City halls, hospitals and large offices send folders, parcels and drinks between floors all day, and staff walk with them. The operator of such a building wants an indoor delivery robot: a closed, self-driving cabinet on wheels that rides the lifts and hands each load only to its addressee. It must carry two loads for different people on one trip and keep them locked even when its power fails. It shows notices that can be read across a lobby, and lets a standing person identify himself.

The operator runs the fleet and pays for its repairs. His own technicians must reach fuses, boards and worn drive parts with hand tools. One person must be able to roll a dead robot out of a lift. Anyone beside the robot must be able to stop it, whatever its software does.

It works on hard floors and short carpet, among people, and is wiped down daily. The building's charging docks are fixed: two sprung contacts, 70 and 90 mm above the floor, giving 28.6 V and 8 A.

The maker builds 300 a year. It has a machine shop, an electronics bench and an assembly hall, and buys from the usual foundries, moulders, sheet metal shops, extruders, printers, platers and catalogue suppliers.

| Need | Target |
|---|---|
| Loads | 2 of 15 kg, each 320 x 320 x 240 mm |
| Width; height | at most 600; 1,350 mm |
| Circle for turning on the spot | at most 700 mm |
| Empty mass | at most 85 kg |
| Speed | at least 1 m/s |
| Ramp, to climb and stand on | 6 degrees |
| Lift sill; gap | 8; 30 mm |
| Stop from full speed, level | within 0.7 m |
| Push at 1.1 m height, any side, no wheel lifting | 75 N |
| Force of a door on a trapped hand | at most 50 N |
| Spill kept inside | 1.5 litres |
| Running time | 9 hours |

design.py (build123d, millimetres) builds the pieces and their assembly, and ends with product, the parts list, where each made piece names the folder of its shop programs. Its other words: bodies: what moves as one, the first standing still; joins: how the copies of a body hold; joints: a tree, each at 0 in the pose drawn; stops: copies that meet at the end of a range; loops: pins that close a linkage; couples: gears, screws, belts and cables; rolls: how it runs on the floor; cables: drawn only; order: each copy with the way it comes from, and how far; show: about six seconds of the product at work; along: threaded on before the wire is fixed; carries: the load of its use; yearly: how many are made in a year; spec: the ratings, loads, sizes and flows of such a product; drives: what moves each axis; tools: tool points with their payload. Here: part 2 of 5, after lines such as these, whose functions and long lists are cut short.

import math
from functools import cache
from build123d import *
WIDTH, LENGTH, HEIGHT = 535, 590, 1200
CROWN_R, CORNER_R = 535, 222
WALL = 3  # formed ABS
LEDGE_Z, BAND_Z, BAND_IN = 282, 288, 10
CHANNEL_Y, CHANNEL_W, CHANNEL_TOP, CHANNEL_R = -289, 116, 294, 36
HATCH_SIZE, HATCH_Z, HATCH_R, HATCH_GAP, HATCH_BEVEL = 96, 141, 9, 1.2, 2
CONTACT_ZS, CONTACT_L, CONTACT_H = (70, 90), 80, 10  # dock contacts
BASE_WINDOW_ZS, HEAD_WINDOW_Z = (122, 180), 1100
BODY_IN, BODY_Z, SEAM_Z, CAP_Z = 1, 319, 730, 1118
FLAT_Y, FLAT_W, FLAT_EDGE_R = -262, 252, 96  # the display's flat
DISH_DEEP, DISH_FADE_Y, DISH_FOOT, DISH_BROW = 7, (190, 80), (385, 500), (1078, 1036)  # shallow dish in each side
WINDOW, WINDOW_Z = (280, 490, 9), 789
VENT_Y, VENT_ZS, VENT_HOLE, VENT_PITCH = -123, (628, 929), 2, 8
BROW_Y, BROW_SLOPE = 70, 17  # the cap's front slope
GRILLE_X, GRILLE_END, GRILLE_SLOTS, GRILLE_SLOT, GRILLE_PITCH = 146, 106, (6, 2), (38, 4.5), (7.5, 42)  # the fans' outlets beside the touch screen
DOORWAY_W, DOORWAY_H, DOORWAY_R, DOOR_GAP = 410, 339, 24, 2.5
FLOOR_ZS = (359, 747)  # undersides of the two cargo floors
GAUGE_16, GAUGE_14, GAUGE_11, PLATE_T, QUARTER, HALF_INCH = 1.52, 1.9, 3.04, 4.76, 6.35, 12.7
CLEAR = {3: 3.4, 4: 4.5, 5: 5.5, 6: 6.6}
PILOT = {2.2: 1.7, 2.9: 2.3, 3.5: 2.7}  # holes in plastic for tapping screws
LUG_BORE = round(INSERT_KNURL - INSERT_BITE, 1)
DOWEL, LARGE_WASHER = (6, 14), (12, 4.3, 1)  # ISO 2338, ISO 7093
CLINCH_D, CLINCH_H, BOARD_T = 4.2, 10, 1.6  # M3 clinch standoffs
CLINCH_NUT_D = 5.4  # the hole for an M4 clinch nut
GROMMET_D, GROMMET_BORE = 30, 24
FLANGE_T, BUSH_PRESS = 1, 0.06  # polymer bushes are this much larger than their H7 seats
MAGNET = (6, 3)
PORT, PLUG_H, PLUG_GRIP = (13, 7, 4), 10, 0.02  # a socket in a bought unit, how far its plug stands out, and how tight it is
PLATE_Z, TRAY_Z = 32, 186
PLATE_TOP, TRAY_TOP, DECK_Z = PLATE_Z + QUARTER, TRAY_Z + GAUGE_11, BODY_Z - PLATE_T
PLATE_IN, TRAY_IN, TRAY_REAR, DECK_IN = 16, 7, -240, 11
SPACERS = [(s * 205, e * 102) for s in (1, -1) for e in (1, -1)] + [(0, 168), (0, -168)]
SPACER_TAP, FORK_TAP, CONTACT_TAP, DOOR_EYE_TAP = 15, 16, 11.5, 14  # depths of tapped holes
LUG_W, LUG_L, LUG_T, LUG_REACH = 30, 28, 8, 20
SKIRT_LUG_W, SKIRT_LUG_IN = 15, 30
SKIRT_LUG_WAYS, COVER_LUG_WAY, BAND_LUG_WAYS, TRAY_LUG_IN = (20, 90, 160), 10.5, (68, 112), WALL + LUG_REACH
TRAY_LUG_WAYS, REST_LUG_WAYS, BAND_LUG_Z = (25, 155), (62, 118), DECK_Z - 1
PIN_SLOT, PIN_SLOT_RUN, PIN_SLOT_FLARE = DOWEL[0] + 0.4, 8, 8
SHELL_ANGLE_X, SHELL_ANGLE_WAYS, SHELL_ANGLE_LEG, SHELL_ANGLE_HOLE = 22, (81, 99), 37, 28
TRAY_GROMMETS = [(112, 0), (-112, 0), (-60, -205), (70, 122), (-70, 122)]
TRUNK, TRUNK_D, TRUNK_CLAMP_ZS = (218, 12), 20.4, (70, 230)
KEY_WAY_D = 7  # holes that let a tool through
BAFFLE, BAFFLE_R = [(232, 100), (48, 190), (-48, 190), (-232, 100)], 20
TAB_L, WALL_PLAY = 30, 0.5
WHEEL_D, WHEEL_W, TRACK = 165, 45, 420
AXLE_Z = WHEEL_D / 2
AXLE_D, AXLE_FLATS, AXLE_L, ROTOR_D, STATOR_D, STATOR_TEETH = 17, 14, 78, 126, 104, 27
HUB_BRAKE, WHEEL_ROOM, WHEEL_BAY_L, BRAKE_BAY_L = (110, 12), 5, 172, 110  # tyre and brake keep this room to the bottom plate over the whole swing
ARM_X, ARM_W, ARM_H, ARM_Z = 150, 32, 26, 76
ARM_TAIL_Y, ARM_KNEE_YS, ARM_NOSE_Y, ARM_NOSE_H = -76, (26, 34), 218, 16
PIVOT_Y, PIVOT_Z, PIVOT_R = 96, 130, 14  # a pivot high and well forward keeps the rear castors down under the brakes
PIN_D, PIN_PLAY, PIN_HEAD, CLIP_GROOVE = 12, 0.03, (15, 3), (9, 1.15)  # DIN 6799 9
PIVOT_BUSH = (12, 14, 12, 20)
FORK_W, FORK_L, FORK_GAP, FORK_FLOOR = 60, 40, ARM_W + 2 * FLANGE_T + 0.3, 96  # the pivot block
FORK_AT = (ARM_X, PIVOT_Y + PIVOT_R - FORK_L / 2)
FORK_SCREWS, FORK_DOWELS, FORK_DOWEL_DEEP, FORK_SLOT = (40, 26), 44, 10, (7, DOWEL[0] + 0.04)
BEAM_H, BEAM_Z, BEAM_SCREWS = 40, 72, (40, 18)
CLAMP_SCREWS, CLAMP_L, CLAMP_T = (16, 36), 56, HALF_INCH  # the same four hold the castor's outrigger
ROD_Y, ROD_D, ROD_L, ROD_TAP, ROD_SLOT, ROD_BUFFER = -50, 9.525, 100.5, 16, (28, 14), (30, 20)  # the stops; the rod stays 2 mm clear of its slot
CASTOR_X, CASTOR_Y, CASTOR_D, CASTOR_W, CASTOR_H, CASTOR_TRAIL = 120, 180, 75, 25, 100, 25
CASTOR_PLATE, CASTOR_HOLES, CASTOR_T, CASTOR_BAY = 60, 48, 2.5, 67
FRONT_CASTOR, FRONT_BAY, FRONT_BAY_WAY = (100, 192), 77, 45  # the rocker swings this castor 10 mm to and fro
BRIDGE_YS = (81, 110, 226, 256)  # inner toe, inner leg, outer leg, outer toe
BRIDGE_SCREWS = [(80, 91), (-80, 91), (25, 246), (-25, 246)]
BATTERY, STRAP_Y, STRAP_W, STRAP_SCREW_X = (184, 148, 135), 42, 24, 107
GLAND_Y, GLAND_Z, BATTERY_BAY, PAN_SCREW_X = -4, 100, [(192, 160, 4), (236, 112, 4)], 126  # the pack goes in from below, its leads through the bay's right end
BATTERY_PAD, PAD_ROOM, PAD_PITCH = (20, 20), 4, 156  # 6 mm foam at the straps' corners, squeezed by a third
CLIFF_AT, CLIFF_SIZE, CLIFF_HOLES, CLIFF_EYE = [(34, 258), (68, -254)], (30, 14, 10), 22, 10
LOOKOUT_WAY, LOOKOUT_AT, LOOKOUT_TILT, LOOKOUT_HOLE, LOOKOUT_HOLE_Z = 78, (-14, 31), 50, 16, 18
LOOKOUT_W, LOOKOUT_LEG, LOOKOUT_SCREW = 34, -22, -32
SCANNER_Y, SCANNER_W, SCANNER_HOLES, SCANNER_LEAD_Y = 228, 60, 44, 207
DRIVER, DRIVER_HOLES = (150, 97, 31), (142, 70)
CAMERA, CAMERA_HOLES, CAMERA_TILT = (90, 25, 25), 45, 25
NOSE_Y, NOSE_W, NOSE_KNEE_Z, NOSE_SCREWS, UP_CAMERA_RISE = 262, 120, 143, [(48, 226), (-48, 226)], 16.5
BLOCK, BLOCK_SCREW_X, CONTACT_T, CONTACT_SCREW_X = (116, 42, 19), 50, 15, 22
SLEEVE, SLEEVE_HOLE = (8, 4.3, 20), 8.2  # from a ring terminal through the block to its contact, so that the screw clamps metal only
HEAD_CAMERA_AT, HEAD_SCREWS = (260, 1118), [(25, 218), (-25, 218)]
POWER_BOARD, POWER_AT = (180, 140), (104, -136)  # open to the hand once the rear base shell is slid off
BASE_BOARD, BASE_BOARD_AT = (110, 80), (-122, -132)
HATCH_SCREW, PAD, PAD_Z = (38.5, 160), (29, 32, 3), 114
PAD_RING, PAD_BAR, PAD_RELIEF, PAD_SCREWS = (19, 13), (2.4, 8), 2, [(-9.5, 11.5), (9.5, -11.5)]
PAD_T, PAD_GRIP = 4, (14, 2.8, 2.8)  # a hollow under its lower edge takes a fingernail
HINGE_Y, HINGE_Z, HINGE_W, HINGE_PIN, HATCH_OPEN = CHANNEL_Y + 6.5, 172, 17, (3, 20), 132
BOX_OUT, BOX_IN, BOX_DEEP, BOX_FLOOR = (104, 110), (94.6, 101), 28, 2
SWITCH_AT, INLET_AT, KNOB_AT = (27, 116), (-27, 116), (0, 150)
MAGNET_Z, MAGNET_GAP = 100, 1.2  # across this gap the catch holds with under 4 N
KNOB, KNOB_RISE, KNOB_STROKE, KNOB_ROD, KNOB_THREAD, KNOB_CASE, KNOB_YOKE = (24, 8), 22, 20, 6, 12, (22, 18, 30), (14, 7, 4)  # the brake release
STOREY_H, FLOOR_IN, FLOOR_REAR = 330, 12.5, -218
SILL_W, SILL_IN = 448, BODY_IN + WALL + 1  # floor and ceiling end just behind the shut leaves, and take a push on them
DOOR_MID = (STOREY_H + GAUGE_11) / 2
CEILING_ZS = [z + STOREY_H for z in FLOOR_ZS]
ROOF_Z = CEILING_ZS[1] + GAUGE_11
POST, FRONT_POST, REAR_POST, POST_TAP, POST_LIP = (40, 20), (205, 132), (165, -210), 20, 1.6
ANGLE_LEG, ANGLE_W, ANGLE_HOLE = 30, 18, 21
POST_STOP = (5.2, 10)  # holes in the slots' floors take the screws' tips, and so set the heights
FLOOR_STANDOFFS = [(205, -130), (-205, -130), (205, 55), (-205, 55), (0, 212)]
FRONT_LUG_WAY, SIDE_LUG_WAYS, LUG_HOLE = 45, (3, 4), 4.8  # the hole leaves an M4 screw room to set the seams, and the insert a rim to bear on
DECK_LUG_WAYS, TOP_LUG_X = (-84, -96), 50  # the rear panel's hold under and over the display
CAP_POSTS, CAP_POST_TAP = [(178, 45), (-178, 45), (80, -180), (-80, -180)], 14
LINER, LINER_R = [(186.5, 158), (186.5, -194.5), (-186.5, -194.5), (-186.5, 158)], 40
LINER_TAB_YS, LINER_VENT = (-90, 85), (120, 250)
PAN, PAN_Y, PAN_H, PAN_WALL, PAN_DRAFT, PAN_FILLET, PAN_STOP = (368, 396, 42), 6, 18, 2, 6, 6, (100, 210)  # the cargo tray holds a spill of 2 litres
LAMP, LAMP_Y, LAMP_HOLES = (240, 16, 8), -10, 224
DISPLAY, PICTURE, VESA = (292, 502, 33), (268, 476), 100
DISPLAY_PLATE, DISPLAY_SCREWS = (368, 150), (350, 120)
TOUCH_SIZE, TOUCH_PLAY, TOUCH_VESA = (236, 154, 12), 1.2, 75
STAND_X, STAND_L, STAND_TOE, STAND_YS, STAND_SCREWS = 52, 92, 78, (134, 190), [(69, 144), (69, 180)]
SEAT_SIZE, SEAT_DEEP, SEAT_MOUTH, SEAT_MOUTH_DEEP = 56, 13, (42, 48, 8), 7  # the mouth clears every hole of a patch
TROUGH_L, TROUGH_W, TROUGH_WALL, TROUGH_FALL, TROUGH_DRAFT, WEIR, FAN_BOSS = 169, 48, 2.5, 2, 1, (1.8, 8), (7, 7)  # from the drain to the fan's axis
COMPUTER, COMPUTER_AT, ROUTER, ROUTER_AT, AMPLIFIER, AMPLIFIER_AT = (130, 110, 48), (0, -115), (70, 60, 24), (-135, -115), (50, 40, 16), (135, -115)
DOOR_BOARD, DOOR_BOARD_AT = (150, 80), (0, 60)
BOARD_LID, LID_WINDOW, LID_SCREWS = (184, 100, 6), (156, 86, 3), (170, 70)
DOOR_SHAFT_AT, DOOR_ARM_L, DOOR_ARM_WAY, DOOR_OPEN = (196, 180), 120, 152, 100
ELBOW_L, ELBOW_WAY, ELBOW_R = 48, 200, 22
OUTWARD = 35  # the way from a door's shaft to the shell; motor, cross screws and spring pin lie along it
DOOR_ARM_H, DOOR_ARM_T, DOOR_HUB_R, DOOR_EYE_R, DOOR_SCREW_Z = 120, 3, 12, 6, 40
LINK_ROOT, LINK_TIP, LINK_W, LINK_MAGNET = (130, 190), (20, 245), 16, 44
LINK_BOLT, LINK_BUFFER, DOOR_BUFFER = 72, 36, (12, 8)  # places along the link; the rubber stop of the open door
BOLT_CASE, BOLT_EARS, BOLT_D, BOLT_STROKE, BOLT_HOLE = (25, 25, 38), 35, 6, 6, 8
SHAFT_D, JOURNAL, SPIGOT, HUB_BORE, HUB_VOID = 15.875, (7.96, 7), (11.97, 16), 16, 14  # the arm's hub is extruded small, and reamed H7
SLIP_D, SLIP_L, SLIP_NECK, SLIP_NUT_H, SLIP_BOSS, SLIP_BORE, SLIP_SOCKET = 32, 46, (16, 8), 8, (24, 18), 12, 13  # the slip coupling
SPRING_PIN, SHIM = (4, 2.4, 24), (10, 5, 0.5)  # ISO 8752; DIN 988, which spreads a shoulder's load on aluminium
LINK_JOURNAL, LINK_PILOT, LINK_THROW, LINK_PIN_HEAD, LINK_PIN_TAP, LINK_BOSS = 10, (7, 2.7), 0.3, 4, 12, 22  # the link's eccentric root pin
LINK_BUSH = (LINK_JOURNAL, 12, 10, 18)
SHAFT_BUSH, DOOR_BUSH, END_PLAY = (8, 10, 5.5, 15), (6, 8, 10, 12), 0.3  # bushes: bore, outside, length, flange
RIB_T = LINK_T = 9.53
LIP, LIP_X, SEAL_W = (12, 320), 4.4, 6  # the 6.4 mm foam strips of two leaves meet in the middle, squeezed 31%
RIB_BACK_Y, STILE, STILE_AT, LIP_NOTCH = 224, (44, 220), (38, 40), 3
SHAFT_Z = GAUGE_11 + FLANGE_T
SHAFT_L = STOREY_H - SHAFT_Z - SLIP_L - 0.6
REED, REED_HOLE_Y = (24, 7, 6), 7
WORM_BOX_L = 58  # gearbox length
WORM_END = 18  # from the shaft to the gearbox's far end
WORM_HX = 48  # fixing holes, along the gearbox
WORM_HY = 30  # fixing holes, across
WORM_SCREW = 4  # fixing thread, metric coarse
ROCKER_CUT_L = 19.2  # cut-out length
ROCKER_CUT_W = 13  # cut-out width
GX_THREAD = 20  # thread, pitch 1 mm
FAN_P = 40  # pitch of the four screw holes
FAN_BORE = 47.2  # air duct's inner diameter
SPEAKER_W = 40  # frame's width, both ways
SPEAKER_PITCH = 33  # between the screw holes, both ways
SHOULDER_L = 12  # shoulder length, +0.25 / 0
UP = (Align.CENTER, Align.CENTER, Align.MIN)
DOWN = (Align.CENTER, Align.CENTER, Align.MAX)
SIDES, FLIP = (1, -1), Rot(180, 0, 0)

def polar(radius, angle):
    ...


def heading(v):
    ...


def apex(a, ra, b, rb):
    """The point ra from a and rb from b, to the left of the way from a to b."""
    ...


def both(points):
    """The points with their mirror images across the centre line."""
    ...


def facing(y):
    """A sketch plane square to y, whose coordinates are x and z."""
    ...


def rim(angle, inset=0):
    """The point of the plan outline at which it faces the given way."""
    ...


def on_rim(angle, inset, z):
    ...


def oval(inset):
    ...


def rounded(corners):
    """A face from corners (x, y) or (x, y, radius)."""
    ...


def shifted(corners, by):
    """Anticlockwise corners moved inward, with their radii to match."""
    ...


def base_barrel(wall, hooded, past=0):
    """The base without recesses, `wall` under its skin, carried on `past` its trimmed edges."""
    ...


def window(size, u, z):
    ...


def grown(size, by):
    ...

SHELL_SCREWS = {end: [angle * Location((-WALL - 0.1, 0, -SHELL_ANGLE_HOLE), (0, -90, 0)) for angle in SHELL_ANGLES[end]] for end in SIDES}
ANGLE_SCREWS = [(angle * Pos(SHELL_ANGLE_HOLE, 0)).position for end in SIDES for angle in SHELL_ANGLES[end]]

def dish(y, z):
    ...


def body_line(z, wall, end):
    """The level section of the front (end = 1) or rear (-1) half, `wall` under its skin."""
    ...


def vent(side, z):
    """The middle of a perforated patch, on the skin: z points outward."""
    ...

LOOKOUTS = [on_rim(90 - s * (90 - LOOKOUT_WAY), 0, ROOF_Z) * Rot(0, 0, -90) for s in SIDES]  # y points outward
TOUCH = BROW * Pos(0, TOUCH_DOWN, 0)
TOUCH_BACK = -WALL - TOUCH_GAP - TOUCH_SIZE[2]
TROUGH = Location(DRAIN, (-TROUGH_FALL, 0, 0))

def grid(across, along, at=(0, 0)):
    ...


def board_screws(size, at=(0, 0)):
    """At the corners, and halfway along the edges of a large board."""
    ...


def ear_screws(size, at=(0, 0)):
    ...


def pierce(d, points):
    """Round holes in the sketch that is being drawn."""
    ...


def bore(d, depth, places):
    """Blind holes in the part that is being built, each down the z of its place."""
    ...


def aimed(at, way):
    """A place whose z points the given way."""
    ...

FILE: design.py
def sided(side, at, way=0, z=0):
    """A place on the right, or its image on the left; x points the given way."""
    return Location((side * tuple(at)[0], tuple(at)[1], z), (0, 0, way if side > 0 else 180 - way))


def on_wall(x, y, z, way):
    """A place on an upright face that looks the given way; x is level."""
    return Location((x, y, z), (0, 0, way + 90)) * Rot(90, 0, 0)


def keyed(long, wide):
    """A connector's outline: two corners are cut off, so that it goes in one way only."""
    half = [(long / 2, -wide / 2), (long / 2, wide / 4), (long / 2 - wide / 4, wide / 2)]
    return rounded(half + [(-x, y) for x, y in half[::-1]])


def sockets(places):
    for place in places:
        extrude(place * keyed(*PORT[:2]), -PORT[2], mode=Mode.SUBTRACT)


def strip(line, thick, radius=None):
    """The section of sheet bent along a centre line, with that inside radius."""
    points, sides = [Vector(p) for p in line], []
    ways = [(b - a).normalized() for a, b in zip(points, points[1:])]
    for s in SIDES:
        side = []
        for p, u, v in zip(points, ways[:1] + ways, ways + ways[-1:]):
            q = p + Vector(-u.Y - v.Y, u.X + v.X) * (s * thick / 2 / (1 + u.dot(v)))
            side.append((q.X, q.Y, 0 if u == v else (radius or thick) + thick * (s * u.cross(v).Z < 0)))
        sides += side[::s]
    return rounded(sides)


def tab_slots(places):
    with Locations(*places):
        Rectangle(TAB_L + 0.6, WALL + 0.6, mode=Mode.SUBTRACT)


def tabbed_wall(line, radius, high, tabs):
    """Plastic sheet, bent hot, that stands between two plates with its tabs in their slots."""
    with BuildPart() as wall:
        extrude(strip(line, WALL, radius), high)
        with BuildSketch(*[Plane(tab * Pos(0, 0, high / 2) * Rot(90, 0, 0)) for tab in tabs]) as tongue:
            Rectangle(TAB_L, high + 2 * WALL)
            chamfer(tongue.vertices(), WALL / 2)
        extrude(amount=WALL / 2, both=True)
    return wall.part


BAFFLE_TABS = [Location((Vector(a) + Vector(b)) / 2, (0, 0, heading(Vector(b) - Vector(a)))) for a, b in (BAFFLE[:2], BAFFLE[2:])]
LINER_TABS = [Location((s * LINER[0][0], y, 0), (0, 0, 90)) for s in SIDES for y in LINER_TAB_YS] + [Pos(0, LINER[1][1])]
CLIFFS = both(CLIFF_AT)
COVER_LUG_WAYS = {s: [90 - 90 * s + e * COVER_LUG_WAY for e in SIDES] for s in SIDES}
STRAP_SCREWS, PAN_SCREWS = grid(2 * STRAP_SCREW_X, 2 * STRAP_Y), grid(2 * PAN_SCREW_X, 2 * STRAP_Y)
BAND_LUGS = {end: [on_rim(end * way, BAND_IN + WALL + LUG_REACH, BAND_LUG_Z) for way in BAND_LUG_WAYS] for end in SIDES}
SKIRT_LUGS = {end: [on_rim(end * way, SKIRT_LUG_IN, PLATE_Z) for way in SKIRT_LUG_WAYS] for end in SIDES}
TRAY_LUGS, REST_LUGS = ({end: [on_rim(end * way, TRAY_LUG_IN, TRAY_TOP) * FLIP for way in ways] for end in SIDES} for ways in (TRAY_LUG_WAYS, REST_LUG_WAYS))
DECK_LUGS = [on_rim(way, BODY_IN + WALL + LUG_REACH, BODY_Z + 1.5) * FLIP for way in DECK_LUG_WAYS]
TOP_LUGS = [sided(s, (TOP_LUG_X, FLAT_Y + WALL + LUG_REACH), -90, CEILING_ZS[1]) for s in SIDES]


def pin_slots(lugs):
    """Slots, open and flared toward the front or the rear, that lead the dowels of a shell's lugs home."""
    half = PIN_SLOT / 2
    side = [(half, -half, half), (half, PIN_SLOT_RUN), (half + PIN_SLOT_FLARE, PIN_SLOT_RUN + PIN_SLOT_FLARE, 8), (half + PIN_SLOT_FLARE, 2 * SKIRT_LUG_IN)]
    with Locations(*[Location((at.X, at.Y, 0), (0, 0, 90 - math.copysign(90, at.Y))) for at in (lug.position for lug in lugs)]):
        add(rounded(side + [(-c[0], *c[1:]) for c in side[::-1]]), mode=Mode.SUBTRACT)


# ---------------------------------------------------------------- Chassis


def make_bottom_plate():
    rear = (CASTOR_X, -CASTOR_Y)
    bays = [(sided(s, at, way), radius) for s in SIDES for at, way, radius in ((FRONT_CASTOR, FRONT_BAY_WAY, FRONT_BAY), (rear, heading(Vector(rear)), CASTOR_BAY))]
    with BuildPart() as plate:
        with BuildSketch() as outline:
            add(oval(PLATE_IN))
            for place, radius in bays:
                with Locations(place):
                    SlotCenterPoint((radius, 0), (0, 0), 2 * radius, mode=Mode.SUBTRACT)
            with Locations(*grid(TRACK + WHEEL_W, 0)):
                Rectangle(2 * (WHEEL_W + WHEEL_ROOM), WHEEL_BAY_L, mode=Mode.SUBTRACT)
                Rectangle(2 * (WHEEL_W + HUB_BRAKE[1] + WHEEL_ROOM), BRAKE_BAY_L, mode=Mode.SUBTRACT)
            fillet([v for v in outline.vertices() if all(abs((Vector(v) - place.position).length - radius) > 0.1 for place, radius in bays)], 4)
            for bay in BATTERY_BAY:
                RectangleRounded(*bay, mode=Mode.SUBTRACT)
            pierce(CLEAR[6], SPACERS + both(grid(*FORK_SCREWS, FORK_AT)))
            pierce(DOWEL[0], both(grid(FORK_DOWELS, 0, FORK_AT)))  # reamed H7
            pierce(6, [(x, -y) for x, y in BRIDGE_SCREWS])
            pierce(KEY_WAY_D, both(grid(*CLAMP_SCREWS, (ARM_X, 0))))  # with its clamp slack, a hub motor slides out through the wheel arch
            pierce(CLEAR[5], both([(ARM_X, ROD_Y)]))
            pierce(5, PAN_SCREWS)
            pierce(4, [rim(way, SKIRT_LUG_IN) for s in SIDES for way in COVER_LUG_WAYS[s]])
            pin_slots(SKIRT_LUGS[1] + SKIRT_LUGS[-1])
            pierce(CLIFF_EYE, CLIFFS)
            pierce(3, [p for at in CLIFFS for p in grid(CLIFF_HOLES, 0, at)])
        extrude(amount=QUARTER)
    return plate.part


def make_castor_bridge():
    toe, leg, far_leg, far_toe = BRIDGE_YS
    low, high, wing = PLATE_TOP + PLATE_T / 2, CASTOR_H + PLATE_T / 2, CASTOR_PLATE / 2 + 3
    half = [(112, toe, 4), (112, CASTOR_Y - wing - 12, 8), (CASTOR_X + wing, CASTOR_Y - wing, 6), (CASTOR_X + wing, CASTOR_Y + wing, 6), (45, CASTOR_Y + wing, 4), (45, far_toe, 4)]
    with BuildPart() as bridge:
        extrude(Plane.YZ * strip([(toe, low), (leg, low), (leg, high), (far_leg, high), (far_leg, low), (far_toe, low)], PLATE_T), WIDTH, both=True)
        with BuildSketch():
            add(rounded(half + [(-x, y, r) for x, y, r in half[::-1]]))
            pierce(CLEAR[6], BRIDGE_SCREWS + both(grid(CASTOR_HOLES, CASTOR_HOLES, (CASTOR_X, CASTOR_Y))))
            pierce(24, [SPACERS[4]])
        extrude(amount=2 * CASTOR_H, mode=Mode.INTERSECT)
    return bridge.part


def spacer(long):
    with BuildPart() as bar:
        with BuildSketch():
            RegularPolygon(HALF_INCH / 2, 6, major_radius=False)
        extrude(amount=long)
        bore(6, SPACER_TAP, [Pos(0, 0, long), FLIP])
    return bar.part


def make_lower_spacer():
    return spacer(TRAY_Z - PLATE_TOP)


def make_upper_spacer():
    return spacer(DECK_Z - TRAY_TOP)


def make_electronics_tray():
    with BuildPart() as tray:
        with BuildSketch():
            add(oval(TRAY_IN))
            with Locations((0, TRAY_REAR - LENGTH / 2)):
                RectangleRounded(BOX_OUT[0] + 20, LENGTH, 8, mode=Mode.SUBTRACT)
            pierce(CLEAR[6], SPACERS)
            pierce(GROMMET_D, TRAY_GROMMETS)
            pierce(CLINCH_D, board_screws(POWER_BOARD, POWER_AT) + board_screws(BASE_BOARD, BASE_BOARD_AT))
            pierce(CLINCH_NUT_D, grid(*DRIVER_HOLES) + both([rim(0, TRAY_LUG_IN)]))
            pierce(CLEAR[5], ANGLE_SCREWS)
            pin_slots(TRAY_LUGS[1] + TRAY_LUGS[-1])
            pierce(CLEAR[3], grid(SCANNER_HOLES, SCANNER_HOLES, (0, SCANNER_Y)))
            pierce(16, [(0, SCANNER_LEAD_Y)])
            pierce(CLEAR[4], NOSE_SCREWS)
            tab_slots(BAFFLE_TABS)
        extrude(amount=GAUGE_11)
    return tray.part


POSTS = [Location((*p, 0), (0, 0, 90)) for p in both([FRONT_POST])] + [Location((s * REAR_POST[0], REAR_POST[1], 0), (0, 0, 90 - 90 * s)) for s in SIDES]
POST_PORTS = [(post * Pos(p)).position for post in POSTS for p in grid(POST[1], 0)]


def make_deck():
    """It roofs the electronics without an opening over them. Cooling air enters round its edge, under the white body's rim."""
    with BuildPart() as deck:
        with BuildSketch():
            add(oval(DECK_IN))
            pierce(CLEAR[6], SPACERS + POST_PORTS)
            pierce(CLEAR[5], FLOOR_STANDOFFS)
            pierce(GROMMET_D, both([TRUNK]))
            pin_slots(BAND_LUGS[1] + BAND_LUGS[-1] + DECK_LUGS)
            tab_slots(BAFFLE_TABS)
        extrude(amount=PLATE_T)
    return deck.part


def make_scanner_baffle():
    return tabbed_wall(BAFFLE, BAFFLE_R, DECK_Z - TRAY_TOP - WALL_PLAY, BAFFLE_TABS)


def make_battery_tray():
    wall, t = BATTERY[1] / 2 + 1.5, GAUGE_14
    with BuildPart() as tray:
        extrude(Plane.YZ * strip([(-wall, 45), (-wall, t / 2), (wall, t / 2), (wall, 45)], t), BATTERY[0] / 2, both=True)
        with BuildSketch():
            RectangleRounded(2 * PAN_SCREW_X + 18, 2 * STRAP_Y + STRAP_W, 4)
            pierce(CLINCH_NUT_D, STRAP_SCREWS)
            pierce(CLEAR[5], PAN_SCREWS)
        extrude(amount=t)
    return tray.part


def make_battery_strap():
    t = GAUGE_16
    half = [(STRAP_SCREW_X + 9, t / 2), (BATTERY[0] / 2 + 1.5, t / 2), (BATTERY[0] / 2 + 1.5, BATTERY[2] + PAD_ROOM + t / 2)]
    with BuildPart() as strap:
        extrude(Plane.XZ * strip(half + [(-x, z) for x, z in half[::-1]], t), STRAP_W / 2, both=True)
        with Locations(*grid(2 * STRAP_SCREW_X, 0)):
            Hole(CLEAR[4] / 2)
    return strap.part


def lug(radius):
    """A block that is bonded inside a shell while a fixture holds it by its hole, which then takes an insert, a dowel or a screw; x points at the shell."""
    with BuildPart() as block:
        with BuildSketch():
            with Locations((LUG_REACH, 0)):
                RectangleRounded(2 * LUG_L, LUG_W, 10)
            with Locations((LUG_REACH - radius - 0.05, 0)):
                Circle(radius, mode=Mode.INTERSECT)
            Circle(LUG_BORE / 2, mode=Mode.SUBTRACT)
        extrude(amount=-LUG_T)
    return block.part


def make_corner_lug():
    return lug(CORNER_R - BAND_IN - WALL)


def make_side_lug():
    return lug(CROWN_R - BODY_IN - WALL)


def make_skirt_lug():
    with BuildPart() as block:
        with BuildSketch():
            SlotCenterPoint((SKIRT_LUG_IN, 0), (0, 0), SKIRT_LUG_W)
        extrude(amount=-LUG_T)
        chamfer(block.edges().group_by(Axis.Z)[-1], 1)  # leads it under the bottom plate
        Hole(LUG_BORE / 2)
        add(on_rim(45, SKIRT_LUG_IN, PLATE_Z).inverse() * base_barrel(WALL, False), mode=Mode.INTERSECT)
        split(bisect_by=Plane.YZ.offset(SKIRT_LUG_IN / 2), keep=Keep.BOTTOM)
    return block.part


# ---------------------------------------------------------------- Suspension


PIVOT = Pos(0, PIVOT_Y, PIVOT_Z)
AXLE_SEAT = AXLE_Z + AXLE_FLATS / 2  # the floor of the groove for the axle's flats
OUTRIGGER_TOP = CASTOR_H + QUARTER


def arm_side():
    """The rocker in y and z: a low tail for the axle, a hump for the pivot, and a nose over the castor."""
    (knee, heel), back, top = ARM_KNEE_YS, ARM_Z + ARM_H, PIVOT_Z + PIVOT_R
    belly = [(ARM_TAIL_Y, ARM_Z, 3), (heel, ARM_Z, 10), (heel + OUTRIGGER_TOP - ARM_Z, OUTRIGGER_TOP, 40), (ARM_NOSE_Y, OUTRIGGER_TOP, 3)]
    return rounded([*belly, (ARM_NOSE_Y, OUTRIGGER_TOP + ARM_NOSE_H, 3), (PIVOT_Y + PIVOT_R, top, 40), (knee + top - back, top, 20), (knee, back, 10), (ARM_TAIL_Y, back, 3)])


def rod_slot():
    with BuildSketch() as slot, Locations((0, ROD_Y)):
        SlotOverall(*ROD_SLOT, rotation=90)
    return slot.sketch


def make_rocker_arm():
    with BuildPart() as arm:
        extrude(Plane.YZ * arm_side(), ARM_W / 2, both=True)
        bore(PIVOT_BUSH[1], ARM_W, [PIVOT * aimed((ARM_W / 2, 0, 0), (1, 0, 0))])  # H7 bush seat
        chamfer([e for e in arm.edges().filter_by(GeomType.CIRCLE) if e.is_closed], 0.4)
        with Locations((0, 0, AXLE_SEAT)):
            Box(2 * ARM_W, AXLE_D + 0.1, ARM_H, align=DOWN, mode=Mode.SUBTRACT)
        bore(6, PIVOT_Z, [(*p, PIVOT_Z + PIVOT_R) for y in (0, FRONT_CASTOR[1]) for p in grid(*CLAMP_SCREWS, (0, y))])
        extrude(rod_slot(), PIVOT_Z, mode=Mode.SUBTRACT)
    return arm.part


def make_axle_clamp():
    """Bridges the axle's flat and stays clear of the rocker; its screws are tightened crosswise to 5 N m."""
    with BuildPart() as clamp:
        with BuildSketch():
            RectangleRounded(ARM_W + 4, CLAMP_L, 4)
            pierce(CLEAR[6], grid(*CLAMP_SCREWS))
            with Locations(*grid(ARM_W + 4, 0)):
                RectangleRounded(6, AXLE_D, 2, mode=Mode.SUBTRACT)  # leaves the axle's shoulder to the rocker
        extrude(amount=-CLAMP_T)
    return clamp.part


OUTRIGGER_SCREWS = grid(*CLAMP_SCREWS, (ARM_X - FRONT_CASTOR[0], 0))


def make_castor_outrigger():
    """About the front castor's swivel; x points at the rocker."""
    half, reach = CASTOR_PLATE / 2 + 4, ARM_X - FRONT_CASTOR[0] + ARM_W / 2 + 2
    with BuildPart() as plate:
        with BuildSketch():
            with Locations(((reach - half) / 2, 0)):
                RectangleRounded(reach + half, 2 * half, 6)
            pierce(CLEAR[6], grid(CASTOR_HOLES, CASTOR_HOLES) + OUTRIGGER_SCREWS)
        extrude(amount=QUARTER)
    return plate.part


FORK_FACE = FORK_AT[1] + FORK_L / 2


def fork_side():
    back, top = FORK_FACE - FORK_L, PIVOT_Z + PIVOT_R
    return rounded([(back, PLATE_TOP, 1), (FORK_FACE, PLATE_TOP, 1), (FORK_FACE, top, 12), (PIVOT_Y - PIVOT_R + 3, top, 12), (back, FORK_FLOOR, 20)])


def dowel_slot():
    with BuildSketch(Plane.XY.offset(PLATE_TOP)) as slot, Locations((FORK_DOWELS / 2, FORK_AT[1])):
        SlotOverall(*FORK_SLOT)
    return slot.sketch


def make_pivot_block():
    """Both cheeks are reamed in one pass, and two dowels, one in a hole and one in a slot, square the block on the bottom plate."""
    with BuildPart() as block:
        extrude(Plane.YZ * fork_side(), FORK_W / 2, both=True)
        bore(PIN_D, FORK_W, [PIVOT * aimed((FORK_W / 2, 0, 0), (1, 0, 0))])
        chamfer([e for e in block.edges().filter_by(GeomType.CIRCLE) if e.is_closed], 0.4)
        with Locations((0, FORK_AT[1], FORK_FLOOR)):
            Box(FORK_GAP, 2 * FORK_L, PIVOT_Z, align=UP, mode=Mode.SUBTRACT)
        foot = Pos(0, FORK_AT[1], PLATE_TOP) * FLIP
        bore(6, FORK_TAP, [foot * Pos(p) for p in grid(*FORK_SCREWS)])
        bore(DOWEL[0], FORK_DOWEL_DEEP, [foot * Pos(-FORK_DOWELS / 2, 0)])
        extrude(dowel_slot(), FORK_DOWEL_DEEP, mode=Mode.SUBTRACT)
        bore(6, FORK_TAP, [on_wall(x, FORK_FACE, z, 90) for x, z in grid(*BEAM_SCREWS, (0, BEAM_Z))])
    return block.part


def make_cross_beam():
    """Joins the pivot blocks, so that their load doesn't bend the bottom plate."""
    with BuildPart() as beam:
        with BuildSketch():
            RectangleRounded(2 * ARM_X + FORK_W, BEAM_H, 4)
            pierce(CLEAR[6], both(grid(*BEAM_SCREWS, (ARM_X, 0))))
        extrude(amount=PLATE_T)
    return beam.part


PIN_GRIP = FORK_W + 0.15
PIN_L = PIN_GRIP + 4.15


def make_pivot_pin():
    with BuildPart() as pin:
        Cylinder((PIN_D - PIN_PLAY) / 2, PIN_L, align=UP)
        Cylinder(PIN_HEAD[0] / 2, PIN_HEAD[1], align=DOWN)
        ends = pin.edges().filter_by(GeomType.CIRCLE).sort_by(Axis.Z)
        chamfer([ends[0], ends[-1]], 0.8)
        with BuildSketch(Plane.XY.offset(PIN_GRIP)):
            Circle(PIN_D)
            Circle(CLIP_GROOVE[0] / 2, mode=Mode.SUBTRACT)
        extrude(amount=CLIP_GROOVE[1], mode=Mode.SUBTRACT)
    return pin.part


def make_stop_rod():
    with BuildPart() as rod:
        Cylinder(ROD_D / 2, ROD_L, align=UP)
        chamfer(rod.edges().filter_by(GeomType.CIRCLE), 0.4)
        bore(5, ROD_TAP, [Pos(0, 0, ROD_L), FLIP])
    return rod.part


def tube(outer, inner, long):
    with BuildPart() as sleeve:
        Cylinder(outer / 2, long, align=UP)
        Hole(inner / 2)
    return sleeve.part


def make_stop_disc():
    return tube(ROD_BUFFER[0], CLEAR[5], GAUGE_11)


def make_rocker_buffer():
    return tube(ROD_BUFFER[0], ROD_D - 0.3, ROD_BUFFER[1])


# ---------------------------------------------------------------- Cameras' brackets and dock contacts


def looking(y, z, tilt):
    """The middle of a camera's back; z looks forward, tilted upward."""
    return Location((0, y, z), (tilt - 90, 0, 0))


UP_SLANT = polar(1, 90 + CAMERA_TILT)
CAMERAS = [looking(NOSE_Y, BASE_WINDOW_ZS[0], 0), looking(*tuple(Vector(NOSE_Y, NOSE_KNEE_Z) + UP_SLANT * UP_CAMERA_RISE)[:2], CAMERA_TILT), looking(*HEAD_CAMERA_AT, -CAMERA_TILT)]
BLOCK_AT = looking(NOSE_Y, sum(CONTACT_ZS) / 2, 0)
CONTACT_SCREWS = grid(2 * CONTACT_SCREW_X, CONTACT_ZS[1] - CONTACT_ZS[0])


def camera_holes(cameras):
    bore(CLEAR[3], 5, [c * Pos(*p, 1) for c in cameras for p in grid(CAMERA_HOLES, 0)])
    for camera in cameras:
        extrude(camera * window((PORT[0] + 4, PORT[1] + 4, 1), 0, 0), -GAUGE_14, mode=Mode.SUBTRACT)  # for the plug


def make_nose_bracket():
    t, slope = GAUGE_14, math.tan(math.radians(CAMERA_TILT))
    knee, top = (NOSE_Y - t / 2, NOSE_KNEE_Z - t / 2 * math.tan(math.radians(CAMERA_TILT / 2))), TRAY_Z - t / 2
    line = [(knee[0], BLOCK_AT.position.Z - BLOCK[1] / 2), knee, (knee[0] - slope * (top - knee[1]), top), (NOSE_SCREWS[0][1] - 10, top)]
    with BuildPart() as bracket:
        extrude(Plane.YZ * strip(line, t), NOSE_W / 2, both=True)
        camera_holes(CAMERAS[:2])
        bore(CLINCH_NUT_D, 2 * t, [(*p, TRAY_Z) for p in NOSE_SCREWS])
        bore(CLINCH_NUT_D, 5, [BLOCK_AT * Pos(*p, 1) for p in grid(2 * BLOCK_SCREW_X, 0)])
        for z in CONTACT_ZS:  # air round the live screws and terminals
            extrude(looking(NOSE_Y, z, 0) * window((2 * CONTACT_SCREW_X + 14, 14, 5), 0, 0), -t, mode=Mode.SUBTRACT)
    return bracket.part


def make_head_camera_bracket():
    t, slant = GAUGE_14, polar(1, 90 - CAMERA_TILT)
    middle = Vector(HEAD_CAMERA_AT) - polar(t / 2, -CAMERA_TILT)
    heel = middle - slant * ((middle.Y - ROOF_Z - t / 2) / slant.Y)
    with BuildPart() as bracket:
        extrude(Plane.YZ * strip([(HEAD_SCREWS[0][1] - 9, heel.Y), heel, middle + slant * 11], t), 36, both=True)
        camera_holes(CAMERAS[2:])
        bore(CLEAR[3], 5, [(*p, ROOF_Z + 3) for p in HEAD_SCREWS])
    return bracket.part


LOOKOUT = looking(*LOOKOUT_AT, -LOOKOUT_TILT) * FLIP  # a cliff sensor on the back of its bracket
LOOKOUT_SCREWS = grid(CLIFF_HOLES, 0, (0, LOOKOUT_SCREW))

def make_lookout_bracket():
    t, slant = GAUGE_14, polar(1, 90 - LOOKOUT_TILT)
    middle = Vector(LOOKOUT_AT) + polar(t / 2, -LOOKOUT_TILT)
    knee = middle - slant * ((middle.X - LOOKOUT_LEG) / slant.X)
    with BuildPart() as bracket:
        extrude(Plane.YZ * strip([(LOOKOUT_SCREW - 6, t / 2), (LOOKOUT_LEG, t / 2), knee, middle + slant * 9], t), LOOKOUT_W / 2, both=True)
        bore(CLIFF_EYE, t + 2, [LOOKOUT * Pos(0, 0, 1)])
        bore(3, t + 2, [LOOKOUT * Pos(*p, 1) for p in grid(CLIFF_HOLES, 0)])
        bore(CLEAR[3], t, [(*p, t) for p in LOOKOUT_SCREWS])
    return bracket.part


def make_contact_block():
    with BuildPart() as block:
        with BuildSketch():
            RectangleRounded(*BLOCK[:2], 4)
            pierce(CLEAR[4], CONTACT_SCREWS[:2] + grid(2 * BLOCK_SCREW_X, 0))
            pierce(SLEEVE_HOLE, CONTACT_SCREWS[2:])
        extrude(amount=BLOCK[2])
    return block.part


def make_dock_contact():
    with BuildPart() as bar:
        with BuildSketch():
            RectangleRounded(CONTACT_L, CONTACT_H, 3)
        extrude(amount=CONTACT_T)
        chamfer(bar.edges().group_by(Axis.Z)[-1], 1)
        bore(4, CONTACT_TAP, [aimed((*p, 0), (0, 0, -1)) for p in grid(2 * CONTACT_SCREW_X, 0)])
    return bar.part


# ---------------------------------------------------------------- Service hatch

HATCH = Location((0, CHANNEL_Y + WALL, HATCH_Z), (90, 0, 0))  # on the shell's inner face: y up, z outward
HINGE_AT = Vector(0, HINGE_Z - HATCH_Z, CHANNEL_Y + WALL - HINGE_Y)
PANEL = HATCH * Pos(0, -HATCH_Z, BOX_FLOOR - BOX_DEEP)


def make_hatch():
    with BuildPart() as flap:
        with BuildSketch():
            RectangleRounded(HATCH_SIZE - 2 * HATCH_GAP, HATCH_SIZE - 2 * HATCH_GAP, HATCH_R - HATCH_GAP)
            pierce(3.2, grid(2 * HATCH_SCREW[0], 0, (0, HATCH_SCREW[1] - HATCH_Z)))
            pierce(PILOT[2.2], [(x, y + PAD_Z - HATCH_Z) for x, y in PAD_SCREWS])
        extrude(amount=WALL)
    return flap.part


def make_hatch_pad():
    with BuildPart() as pad:
        with BuildSketch():
            RectangleRounded(*PAD)
            pierce(2.5, PAD_SCREWS)
        extrude(amount=PAD_T)
        with BuildSketch(Plane.XY.offset(PAD_T)):
            Circle(PAD_RING[0] / 2)
            Circle(PAD_RING[1] / 2, mode=Mode.SUBTRACT)
            Rectangle(*PAD_BAR)
        extrude(amount=-PAD_RELIEF, mode=Mode.SUBTRACT)
        wide, deep, high = PAD_GRIP
        extrude(Plane.YZ * rounded([(-PAD[1] / 2, 0), (deep - PAD[1] / 2, 0), (-PAD[1] / 2, high)]), wide / 2, both=True, mode=Mode.SUBTRACT)
    return pad.part


def make_hatch_knuckle():
    """About the flap's back, at the hinge's height"""
    with BuildPart() as knuckle:
        extrude(Plane.YZ * rounded([(-18, 0), (-18, -8), (4, -8, 2), (4, 0)]), HINGE_W / 2, both=True)
        bore(HINGE_PIN[0] + 0.3, HINGE_W, [aimed((HINGE_W / 2, 0, HINGE_AT.Z), (1, 0, 0))])
        bore(PILOT[2.9], 8, [(0, HATCH_SCREW[1] - HINGE_Z)])
    return knuckle.part


def make_switch_box():
    """Bonded behind the hatch, it carries the main switch, the charging socket, the brake release, the hinge pins and the shell's two screws"""
    with BuildPart() as box:
        with BuildSketch():
            RectangleRounded(*BOX_OUT, 8)
        extrude(amount=-BOX_DEEP)
        with BuildSketch():
            RectangleRounded(*BOX_IN, 3)
        extrude(amount=BOX_FLOOR - BOX_DEEP, mode=Mode.SUBTRACT)
        with Locations((0, MAGNET_Z - HATCH_Z - 3)):
            Box(12, 18, BOX_DEEP, align=DOWN)  # the flap shuts on this
        with Locations((0, MAGNET_Z - HATCH_Z)):
            CounterBoreHole(MAGNET[0] / 2 + 0.1, MAGNET[0] / 2 + 1, MAGNET[1] + MAGNET_GAP, 2 * MAGNET[1] + MAGNET_GAP)
        bore(HINGE_PIN[0] + 0.1, BOX_OUT[0], [aimed(HINGE_AT + Vector(BOX_OUT[0] / 2, 0), (1, 0, 0))])
        with BuildSketch(Plane(origin=(0, -HATCH_Z, -BOX_DEEP))):
            with Locations(SWITCH_AT):
                Rectangle(ROCKER_CUT_L, ROCKER_CUT_W)
            with Locations(INLET_AT):
                Circle(GX_THREAD / 2 + 0.2)  # GX20 socket
            with Locations(KNOB_AT):
                Circle(KNOB_THREAD / 2 + 0.2)
        extrude(amount=BOX_FLOOR, mode=Mode.SUBTRACT)
        with Locations(*level([(HATCH.inverse() * screw).position for screw in SHELL_SCREWS[-1]], -BOX_DEEP)):
            Cylinder(7, WALL, align=UP)
            Hole(CLEAR[5] / 2)
    return box.part


# ---------------------------------------------------------------- Upper frame


def post_section():
    """20 x 40 profile with six 6 mm slots and two ports for M6."""
    half = [(3.1, 1), (3.1, -POST_LIP), (5.6, -POST_LIP), (5.6, -3.2), (3.7, -5.6)]
    with BuildSketch() as section:
        RectangleRounded(*POST, 1.5)
        with Locations(*[Location((x, y, 0), (0, 0, 90 - math.copysign(90, y))) for x, y in grid(POST[1], POST[1])], *[Location((s * POST[0] / 2, 0, 0), (0, 0, -90 * s)) for s in SIDES]):
            add(rounded([(x, y, 0.4) for x, y in half + [(-x, y) for x, y in half[::-1]]]), mode=Mode.SUBTRACT)
        RectangleRounded(5.6, 16, 1, mode=Mode.SUBTRACT)
        pierce(5, grid(POST[1], 0))
    return section.sketch.face()


POST_L = CEILING_ZS[1] - BODY_Z
POST_STOPS = [on_wall(-POST[0] / 2, 0, CEILING_ZS[0] - ANGLE_HOLE - BODY_Z, 180), *[on_wall(POST[1] / 2, e * POST[1] / 2, WINDOW_Z + s * DISPLAY_SCREWS[1] / 2 - BODY_Z, 90 * e) for s in SIDES for e in SIDES]]


def make_post():
    with BuildPart() as post:
        extrude(post_section(), POST_L, dir=(0, 0, 1))
        bore(6, POST_TAP, [aimed((*p, z), (0, 0, z - 1)) for p in grid(POST[1], 0) for z in (0, POST_L)])
        bore(*POST_STOP, POST_STOPS)
    return post.part


# Under the middle plate, against a post's narrow face; x points away from the post.
ANGLES = [Location((x, y - POST[0] / 2, 0), (0, 0, -90)) for x, y in both([FRONT_POST])] + [Location((s * (REAR_POST[0] - POST[0] / 2), REAR_POST[1], 0), (0, 0, 90 + 90 * s)) for s in SIDES]


def steel_angle(leg, hole, d):
    t = GAUGE_11
    with BuildPart() as angle:
        extrude(Plane.XZ * strip([(t / 2, -leg), (t / 2, -t / 2), (leg, -t / 2)], t), ANGLE_W / 2, both=True)
        bore(d, t, [(hole, 0), aimed((t, 0, -hole), (1, 0, 0))])
    return angle.part


def make_plate_angle():
    return steel_angle(ANGLE_LEG, ANGLE_HOLE, CLEAR[5])


def make_shell_angle():
    return steel_angle(SHELL_ANGLE_LEG, SHELL_ANGLE_HOLE, 5)


SHAFT = Vector(DOOR_SHAFT_AT)
EYE = SHAFT + polar(DOOR_ARM_L, DOOR_ARM_WAY)
LINK = Vector(LINK_TIP) - Vector(LINK_ROOT)
OPEN_TIP = apex(Vector(LINK_ROOT), LINK.length, SHAFT + polar(DOOR_ARM_L, DOOR_ARM_WAY - DOOR_OPEN), (Vector(LINK_TIP) - EYE).length)
LINK_WAYS = heading(LINK), heading(OPEN_TIP - Vector(LINK_ROOT))  # shut and open
BUFFER_AT = Vector(LINK_ROOT) + polar(LINK_BUFFER, LINK_WAYS[1]) + polar((LINK_W + DOOR_BUFFER[0]) / 2, LINK_WAYS[1] - 90)
LINK_SEAT = Vector(LINK_ROOT) + polar(LINK_THROW, LINK_WAYS[0] + 90)
MOTOR_SCREWS = grid(WORM_HX, WORM_HY, (WORM_END - WORM_BOX_L / 2, 0))


def motor_place(side):
    return sided(side, SHAFT, OUTWARD) * FLIP


def reed_places(side):
    """Along the shut and the open link, with one end over its magnet: a reed is deaf in its middle. x points along the lead."""
    return [sided(side, Vector(LINK_ROOT) + polar(LINK_MAGNET - REED[0] / 4, way), way + 180) for way in LINK_WAYS]


def bolt_place(side):
    """Over the hole in the shut link; x points along the lead."""
    return sided(side, Vector(LINK_ROOT) + polar(LINK_BOLT, LINK_WAYS[0]), -90)


def shell_lugs(z):
    """Places of the front and of the rear shell's lugs on the plate at that height."""
    front = [on_rim(90 + s * (FRONT_LUG_WAY - 90), BODY_IN + WALL + LUG_REACH, 0) for s in SIDES]
    way = SIDE_LUG_WAYS[dish(0, z) > DISH_DEEP / 2]  # so that each storey's lug has a hole of its own in the cargo floor
    return front, [Pos(-s * dish(0, z), 0) * on_rim(s * (90 - way) - 90, BODY_IN + WALL + LUG_REACH, 0) for s in SIDES]


def storey_plate(levels, posts=True):
    """What floors and ceilings have in common."""
    with BuildSketch() as outline:
        add(oval(SILL_IN))
        Rectangle(SILL_W, LENGTH, align=(Align.CENTER, Align.MIN), mode=Mode.INTERSECT)
        add(oval(FLOOR_IN))
        with Locations((0, FLOOR_REAR - LENGTH / 2)):
            Rectangle(WIDTH, LENGTH, mode=Mode.SUBTRACT)
        with Locations(*POSTS):
            RectangleRounded(POST[0] + 2 * posts, POST[1] + 2 * posts, 2, mode=Mode.SUBTRACT if posts else Mode.ADD)
        pierce(GROMMET_D, both([TRUNK]))
        pierce(LUG_HOLE, [place.position for z in levels for places in shell_lugs(z) for place in places])
        tab_slots(LINER_TABS)
    return outline.sketch


def make_cargo_floor():
    with BuildPart() as floor:
        with BuildSketch():
            add(storey_plate(FLOOR_ZS))
            pierce(CLEAR[5], FLOOR_STANDOFFS)
            pierce(SHAFT_BUSH[1], both([SHAFT]))
            pierce(3, both([PAN_STOP]))
            pierce(CLEAR[3], [bolt_place(s).position for s in SIDES])  # an M3 screw reaches the knob of the bolt below
        extrude(amount=GAUGE_11)
    return floor.part


def pan_form(wall, past=0):
    """The cargo tray as a solid, `wall` inside its outer face."""
    lean = math.radians(PAN_DRAFT)
    with BuildPart() as form:
        with BuildSketch(Plane.XY.offset(PAN_H + past)):
            RectangleRounded(*grown(PAN, past * math.tan(lean) - wall / math.cos(lean)))
        extrude(amount=wall - PAN_H - past, taper=PAN_DRAFT)
        fillet(form.edges().group_by(Axis.Z)[0], PAN_FILLET - wall)
    return form.part


def make_cargo_tray():
    """It lies between the liner and two rubber stops, and lifts out for cleaning."""
    with BuildPart() as tray:
        add(pan_form(0))
        add(pan_form(PAN_WALL, 1), mode=Mode.SUBTRACT)
    return tray.part


def ceiling_holes():
    pierce(SLIP_NECK[0] + 1, both([SHAFT]))  # with its motor off, a door lifts out of its bush
    pierce(CLEAR[WORM_SCREW], [(motor_place(s) * Pos(p)).position for s in SIDES for p in MOTOR_SCREWS])
    pierce(LINK_PILOT[0], both([LINK_SEAT]))  # reamed H7
    pierce(3, grid(LAMP_HOLES, 0, (0, LAMP_Y)) + [(reed * Pos(0, REED_HOLE_Y)).position for s in SIDES for reed in reed_places(s)])
    pierce(9, [(0, LAMP_Y)])
    pierce(BOLT_HOLE, [bolt_place(s).position for s in SIDES])
    pierce(3, [(bolt_place(s) * Pos(p)).position for s in SIDES for p in grid(BOLT_EARS, 0)] + both([BUFFER_AT]) + grid(*LID_SCREWS, DOOR_BOARD_AT))
    add(window(LID_WINDOW, *DOOR_BOARD_AT), mode=Mode.SUBTRACT)


def make_board_lid():
    """Carries a door board, and lets it down into the compartment."""
    with BuildPart() as lid:
        with BuildSketch():
            RectangleRounded(*BOARD_LID)
            pierce(CLEAR[3], grid(*LID_SCREWS))
            pierce(CLINCH_D, board_screws(DOOR_BOARD))
        extrude(amount=GAUGE_11)
    return lid.part


def make_middle_plate():
    with BuildPart() as plate:
        with BuildSketch():
            add(storey_plate(CEILING_ZS[:1]))
            ceiling_holes()
            pierce(CLEAR[5], FLOOR_STANDOFFS)
            pierce(CLEAR[5], [(angle * Pos(ANGLE_HOLE, 0)).position for angle in ANGLES])
        extrude(amount=GAUGE_11)
    return plate.part


ROOF_UNITS = {"Computer": (COMPUTER, Pos(*COMPUTER_AT, ROOF_Z)), "Router": (ROUTER, Location((*ROUTER_AT, ROOF_Z), (0, 0, -90))), "Amplifier": (AMPLIFIER, Location((*AMPLIFIER_AT, ROOF_Z), (0, 0, -90)))}


def make_top_plate():
    with BuildPart() as plate:
        with BuildSketch():
            add(storey_plate(CEILING_ZS[1:], posts=False))
            ceiling_holes()
            with Locations(*both([(TOP_LUG_X, FLOOR_REAR)])):
                RectangleRounded(LUG_W, 2 * LUG_W, 8)  # ears that reach over the display
            pierce(LUG_HOLE, [place.position for place in TOP_LUGS])
            pierce(CLEAR[6], POST_PORTS)
            pierce(CLEAR[5], CAP_POSTS)
            pierce(CLEAR[4], both(STAND_SCREWS))
            pierce(3, HEAD_SCREWS + [(place * Pos(p)).position for size, place in ROOF_UNITS.values() for p in ear_screws(size)])
            pierce(3, [(place * Pos(p)).position for place in LOOKOUTS for p in LOOKOUT_SCREWS])
        extrude(amount=GAUGE_11)
    return plate.part


def make_liner():
    with BuildPart() as liner:
        add(tabbed_wall(LINER, LINER_R, STOREY_H - GAUGE_11 - WALL_PLAY, LINER_TABS))
        with BuildSketch(facing(LINER[1][1])), Locations(*both([LINER_VENT])), GridLocations(8, 0, 5, 1):
            SlotOverall(36, 4, rotation=90)
        extrude(amount=WALL, both=True, mode=Mode.SUBTRACT)
    return liner.part


def make_display_plate():
    with BuildPart() as plate:
        with BuildSketch():
            RectangleRounded(*DISPLAY_PLATE, 6)
            pierce(CLEAR[4], grid(VESA, VESA))  # VESA 100
            pierce(CLEAR[5], grid(*DISPLAY_SCREWS))
            with Locations(*grid(2.2 * VESA, 0)):
                RectangleRounded(70, 80, 12, mode=Mode.SUBTRACT)
        extrude(amount=GAUGE_11)
    return plate.part


def make_screen_stand():
    """A hat section whose top follows the cap's slope; it takes every push on the touch screen."""
    t, back = GAUGE_11, TOUCH * Pos(0, 0, TOUCH_BACK)
    turn = 3 * t  # how far each leg runs square to its bend
    with BuildPart() as stand:
        extrude(back * (Plane.XZ * strip([(-STAND_X, -turn), (-STAND_X, -t / 2), (STAND_X, -t / 2), (STAND_X, -turn)], t)), STAND_L / 2, both=True)
        rear, front = [tuple((back * Pos(0, e * STAND_L / 2, -turn)).position)[1:] for e in (-1, 1)]
        leg = rounded([front, rear, (STAND_YS[0], front[1]), *[(y, ROOF_Z + turn) for y in STAND_YS]])
        for s in SIDES:
            extrude(Plane.YZ.offset(s * STAND_X) * leg, t / 2, both=True)
            foot = strip([(s * STAND_X, ROOF_Z + turn), (s * STAND_X, ROOF_Z + t / 2), (s * STAND_TOE, ROOF_Z + t / 2)], t)
            extrude(facing(STAND_YS[1]) * foot, STAND_YS[1] - STAND_YS[0])
        bore(CLEAR[4], t, [back * Pos(p) for p in grid(TOUCH_VESA, TOUCH_VESA)])  # VESA 75
        bore(CLINCH_NUT_D, t, [(*p, ROOF_Z + t) for p in both(STAND_SCREWS)])
    return stand.part


CAP_POST_L = HEIGHT - WALL - ROOF_Z


def make_cap_post():
    with BuildPart() as post:
        Cylinder(HALF_INCH / 2, CAP_POST_L, align=UP)
        chamfer(post.edges().filter_by(GeomType.CIRCLE), 0.4)
        bore(5, CAP_POST_TAP, [Pos(0, 0, CAP_POST_L), FLIP])
    return post.part


def under_roof():
    """The room under the cap's roof, about a trough's drain."""
    roof, knee = HEIGHT - WALL - 0.05, BROW_Y - (WALL + 0.05) * math.tan(math.radians(BROW_SLOPE / 2))
    eave = Vector(knee, roof) + polar(LENGTH / 2, -BROW_SLOPE)
    with BuildPart() as room:
        extrude(Plane.YZ * rounded([(-LENGTH / 4, eave.Y), eave, (knee, roof, 12 - WALL), (-LENGTH / 4, roof)]), GRILLE_X, both=True)
    return TROUGH.inverse() * room.part


def trough_form(wall):
    """The drafted tub, `wall` under its outside."""
    bay, duct, slope = SEAT_SIZE / 2, TROUGH_W / 2, math.tan(math.radians(TROUGH_DRAFT))
    half = [(bay, -TROUGH_L - bay, 5), (bay, bay - TROUGH_L, 6), (duct, bay + 6 - TROUGH_L, 6), (duct, TROUGH_WALL, 4)]
    plan = half + [(-x, y, r) for x, y, r in half[::-1]]
    with BuildPart() as form:
        add(Solid.make_loft([Pos(0, 0, z) * rounded(shifted(plan, wall - z * slope)).outer_wire() for z in (wall - TROUGH_WALL, TROUGH_W)], ruled=True))
        fillet(form.edges().group_by(Axis.Z)[0], 1)
    return form.part


def trough_room():
    with BuildPart() as room:
        add(trough_form(TROUGH_WALL))
        with BuildSketch(), Locations((0, SEAT_SIZE / 2 + 10 - TROUGH_L)):
            Rectangle(SEAT_SIZE, WEIR[0])
        extrude(amount=WEIR[1], taper=TROUGH_DRAFT, mode=Mode.SUBTRACT)
        with Locations(*grid(FAN_P, FAN_P, (0, -TROUGH_L))):
            Cone(FAN_BOSS[0] / 2, FAN_BOSS[0] / 2 - 0.2, FAN_BOSS[1], align=UP, mode=Mode.SUBTRACT)
    return room.part


def make_fan_trough():
    """Bonded tight under the cap, round a grille. What is spilt into the slots runs down its floor and out again at their lower ends.
    The fan blows in behind the weir at its high end, where the roof is closed."""
    seat = Pos(0, -TROUGH_L, -TROUGH_WALL) * FLIP
    with BuildPart() as trough:
        add(trough_form(0))
        add(trough_room(), mode=Mode.SUBTRACT)
        add(under_roof(), mode=Mode.INTERSECT)
        bore(FAN_BORE, TROUGH_WALL, [seat])
        bore(PILOT[3.5], 8, [seat * Pos(p) for p in grid(FAN_P, FAN_P)])
    return trough.part


def make_speaker_seat():
    """Bonded behind a perforated patch; about the patch's middle, z outward."""
    line = body_line(VENT_ZS[1], WALL + 0.05, -1)
    room = Solid.extrude(Pos(0, 0, -SEAT_SIZE) * Face(Wire([line, Edge.make_line(line @ 1, line @ 0)])), (0, 0, 2 * SEAT_SIZE))
    with BuildPart() as seat:
        with BuildSketch():
            RectangleRounded(*grown(SEAT_MOUTH, WALL))
            Circle(SPEAKER_W / 2 - 0.2, mode=Mode.SUBTRACT)
            pierce(PILOT[2.9], grid(SPEAKER_PITCH, SPEAKER_PITCH))
        extrude(amount=-SEAT_DEEP)
        extrude(window(SEAT_MOUTH, 0, 0), -SEAT_MOUTH_DEEP, mode=Mode.SUBTRACT)
        add(vent(1, VENT_ZS[1]).inverse() * room, mode=Mode.INTERSECT)
    return seat.part


# ---------------------------------------------------------------- Doors


def door_arm_section():
    """About the shaft, with x toward the cross screws. The elbow carries the open leaf round the jamb."""
    eye, elbow = polar(DOOR_ARM_L, DOOR_ARM_WAY - OUTWARD), polar(ELBOW_L, ELBOW_WAY - OUTWARD)
    with BuildSketch() as section:
        add(strip([(0, 0), elbow, eye], DOOR_ARM_T, ELBOW_R))
        Circle(DOOR_HUB_R)
        with Locations(eye):
            Circle(DOOR_EYE_R)
        ends = [v for e in section.edges().filter_by(GeomType.LINE) for v in e.vertices()]
        fillet([v for v in ends if (Vector(v) - elbow).length > ELBOW_R], 3)
        with Locations((2 * DOOR_HUB_R - 1, 0)):
            Rectangle(2 * DOOR_HUB_R, DOOR_HUB_R, mode=Mode.SUBTRACT)  # seat for the screws' heads
        pierce(HUB_VOID, [(0, 0)])
    return section.sketch.face(), eye


def make_door_arm():
    """Hub and eye are machined in one holding: the shut linkage shows an error in their spacing 5.6 times as large at the leaf's edge."""
    section, eye = door_arm_section()
    with BuildPart() as arm:
        extrude(section, DOOR_ARM_H / 2, both=True)
        Hole(HUB_BORE / 2)
        bore(5, DOOR_EYE_TAP, [aimed(eye + Vector(0, 0, s * DOOR_ARM_H / 2), (0, 0, s)) for s in SIDES])
        bore(CLEAR[4], DOOR_HUB_R, [aimed((DOOR_HUB_R, 0, s * DOOR_SCREW_Z), (1, 0, 0)) for s in SIDES])
    return arm.part


SHAFT_CROSS_ZS = [DOOR_MID - SHAFT_Z + s * DOOR_SCREW_Z for s in SIDES]


def make_door_shaft():
    with BuildPart() as shaft:
        Cylinder(SHAFT_D / 2, SHAFT_L, align=UP)
        Cylinder(JOURNAL[0] / 2, JOURNAL[1], align=DOWN)
        with Locations((0, 0, SHAFT_L)):
            Cylinder(SPIGOT[0] / 2, SPIGOT[1], align=UP)
        ends = shaft.edges().filter_by(GeomType.CIRCLE).sort_by(Axis.Z)
        chamfer([ends[0], ends[-1]], 0.5)
        bore(4, SHAFT_D, [aimed((SHAFT_D / 2, 0, z), (1, 0, 0)) for z in SHAFT_CROSS_ZS])
        bore(SPRING_PIN[0], SHAFT_D, [aimed((SHAFT_D / 2, 0, SHAFT_L + SPIGOT[1] / 2), (1, 0, 0))])
    return shaft.part


def make_link_pin():
    """About its journal, on the ceiling's underside. Turned by its head before the screw clamps it, it sets the shut leaf flush."""
    (pilot, long), seat = LINK_PILOT, Pos(LINK_THROW, 0)
    with BuildPart() as pin:
        Cylinder((LINK_JOURNAL - PIN_PLAY) / 2, SHOULDER_L, align=UP)
        hexagon(HALF_INCH, SHOULDER_L + LINK_PIN_HEAD, LINK_PIN_HEAD, Mode.ADD)
        with Locations(seat):
            Cylinder((pilot - PIN_PLAY) / 2, long, align=DOWN)
        chamfer(pin.edges().sort_by(Axis.Z)[0], 0.3)
        bore(4, LINK_PIN_TAP, [seat * Pos(0, 0, -long) * FLIP])
    return pin.part


def make_guide_link():
    with BuildPart() as link:
        with BuildSketch():
            SlotCenterPoint((LINK.length / 2, 0), (0, 0), LINK_W)
            Circle(LINK_BOSS / 2)
            pierce(LINK_BUSH[1], [(0, 0)])
            pierce(MAGNET[0] + 0.1, [(LINK_MAGNET, 0)])
            pierce(BOLT_HOLE, [(LINK_BOLT, 0)])
            pierce(5, [(LINK.length, 0)])
        extrude(amount=LINK_T)
    return link.part


LINK_DOWN = SHOULDER_L - FLANGE_T - END_PLAY  # from the ceiling to the guide link's underside
RIB_ZS = DOOR_ARM_H / 2 + SHIM[2] + END_PLAY + FLANGE_T + RIB_T / 2, STOREY_H - DOOR_MID - SHOULDER_L - SHIM[2] - RIB_T / 2  # from a leaf's middle
LIP_Y = LENGTH / 2 - BODY_IN - WALL - 0.1 - LIP[0] / 2


def make_leaf_rib():
    """Bonded on edge inside a leaf, about the robot's upright axis. Its step enters a notch in the leaf's lip."""
    inner, step = LIP_X + WALL + 0.1, LIP_Y - LIP[0] / 2 + LIP_NOTCH - 0.2
    with BuildPart() as rib:
        with BuildSketch():
            add(rounded([(inner, LENGTH), (inner, step), (LIP_X + 0.2, step), (LIP_X + 0.2, RIB_BACK_Y, 6), (EYE.X + 2, RIB_BACK_Y, 20), (DOORWAY_W / 2 - 45, EYE.Y + 5, 3), (DOORWAY_W / 2, LENGTH)]))
            add(oval(BODY_IN + WALL + 0.05), mode=Mode.INTERSECT)
            pierce(DOOR_BUSH[1], [EYE, LINK_TIP])
        extrude(amount=RIB_T / 2, both=True)
    return rib.part


def make_leaf_stile():
    """Joins a leaf's three ribs into one carrier."""
    with BuildPart() as stile:
        with BuildSketch():
            RectangleRounded(*STILE, 3)
        extrude(amount=WALL)
    return stile.part


def make_leaf_lip():
    """Bonded on edge behind a leaf's meeting edge; it carries the seal, and its notches hang the leaf on the ribs."""
    with BuildPart() as lip:
        with BuildSketch():
            RectangleRounded(*LIP, 1)
            with Locations(*[(-LIP[0] / 2, s * z) for z in RIB_ZS for s in SIDES]):
                Rectangle(2 * LIP_NOTCH, RIB_T + 0.3, mode=Mode.SUBTRACT)
                Trapezoid(RIB_T + 2.3, 1, 45, rotation=-90, align=(Align.CENTER, Align.MIN), mode=Mode.SUBTRACT)
        extrude(amount=WALL)
    return lip.part
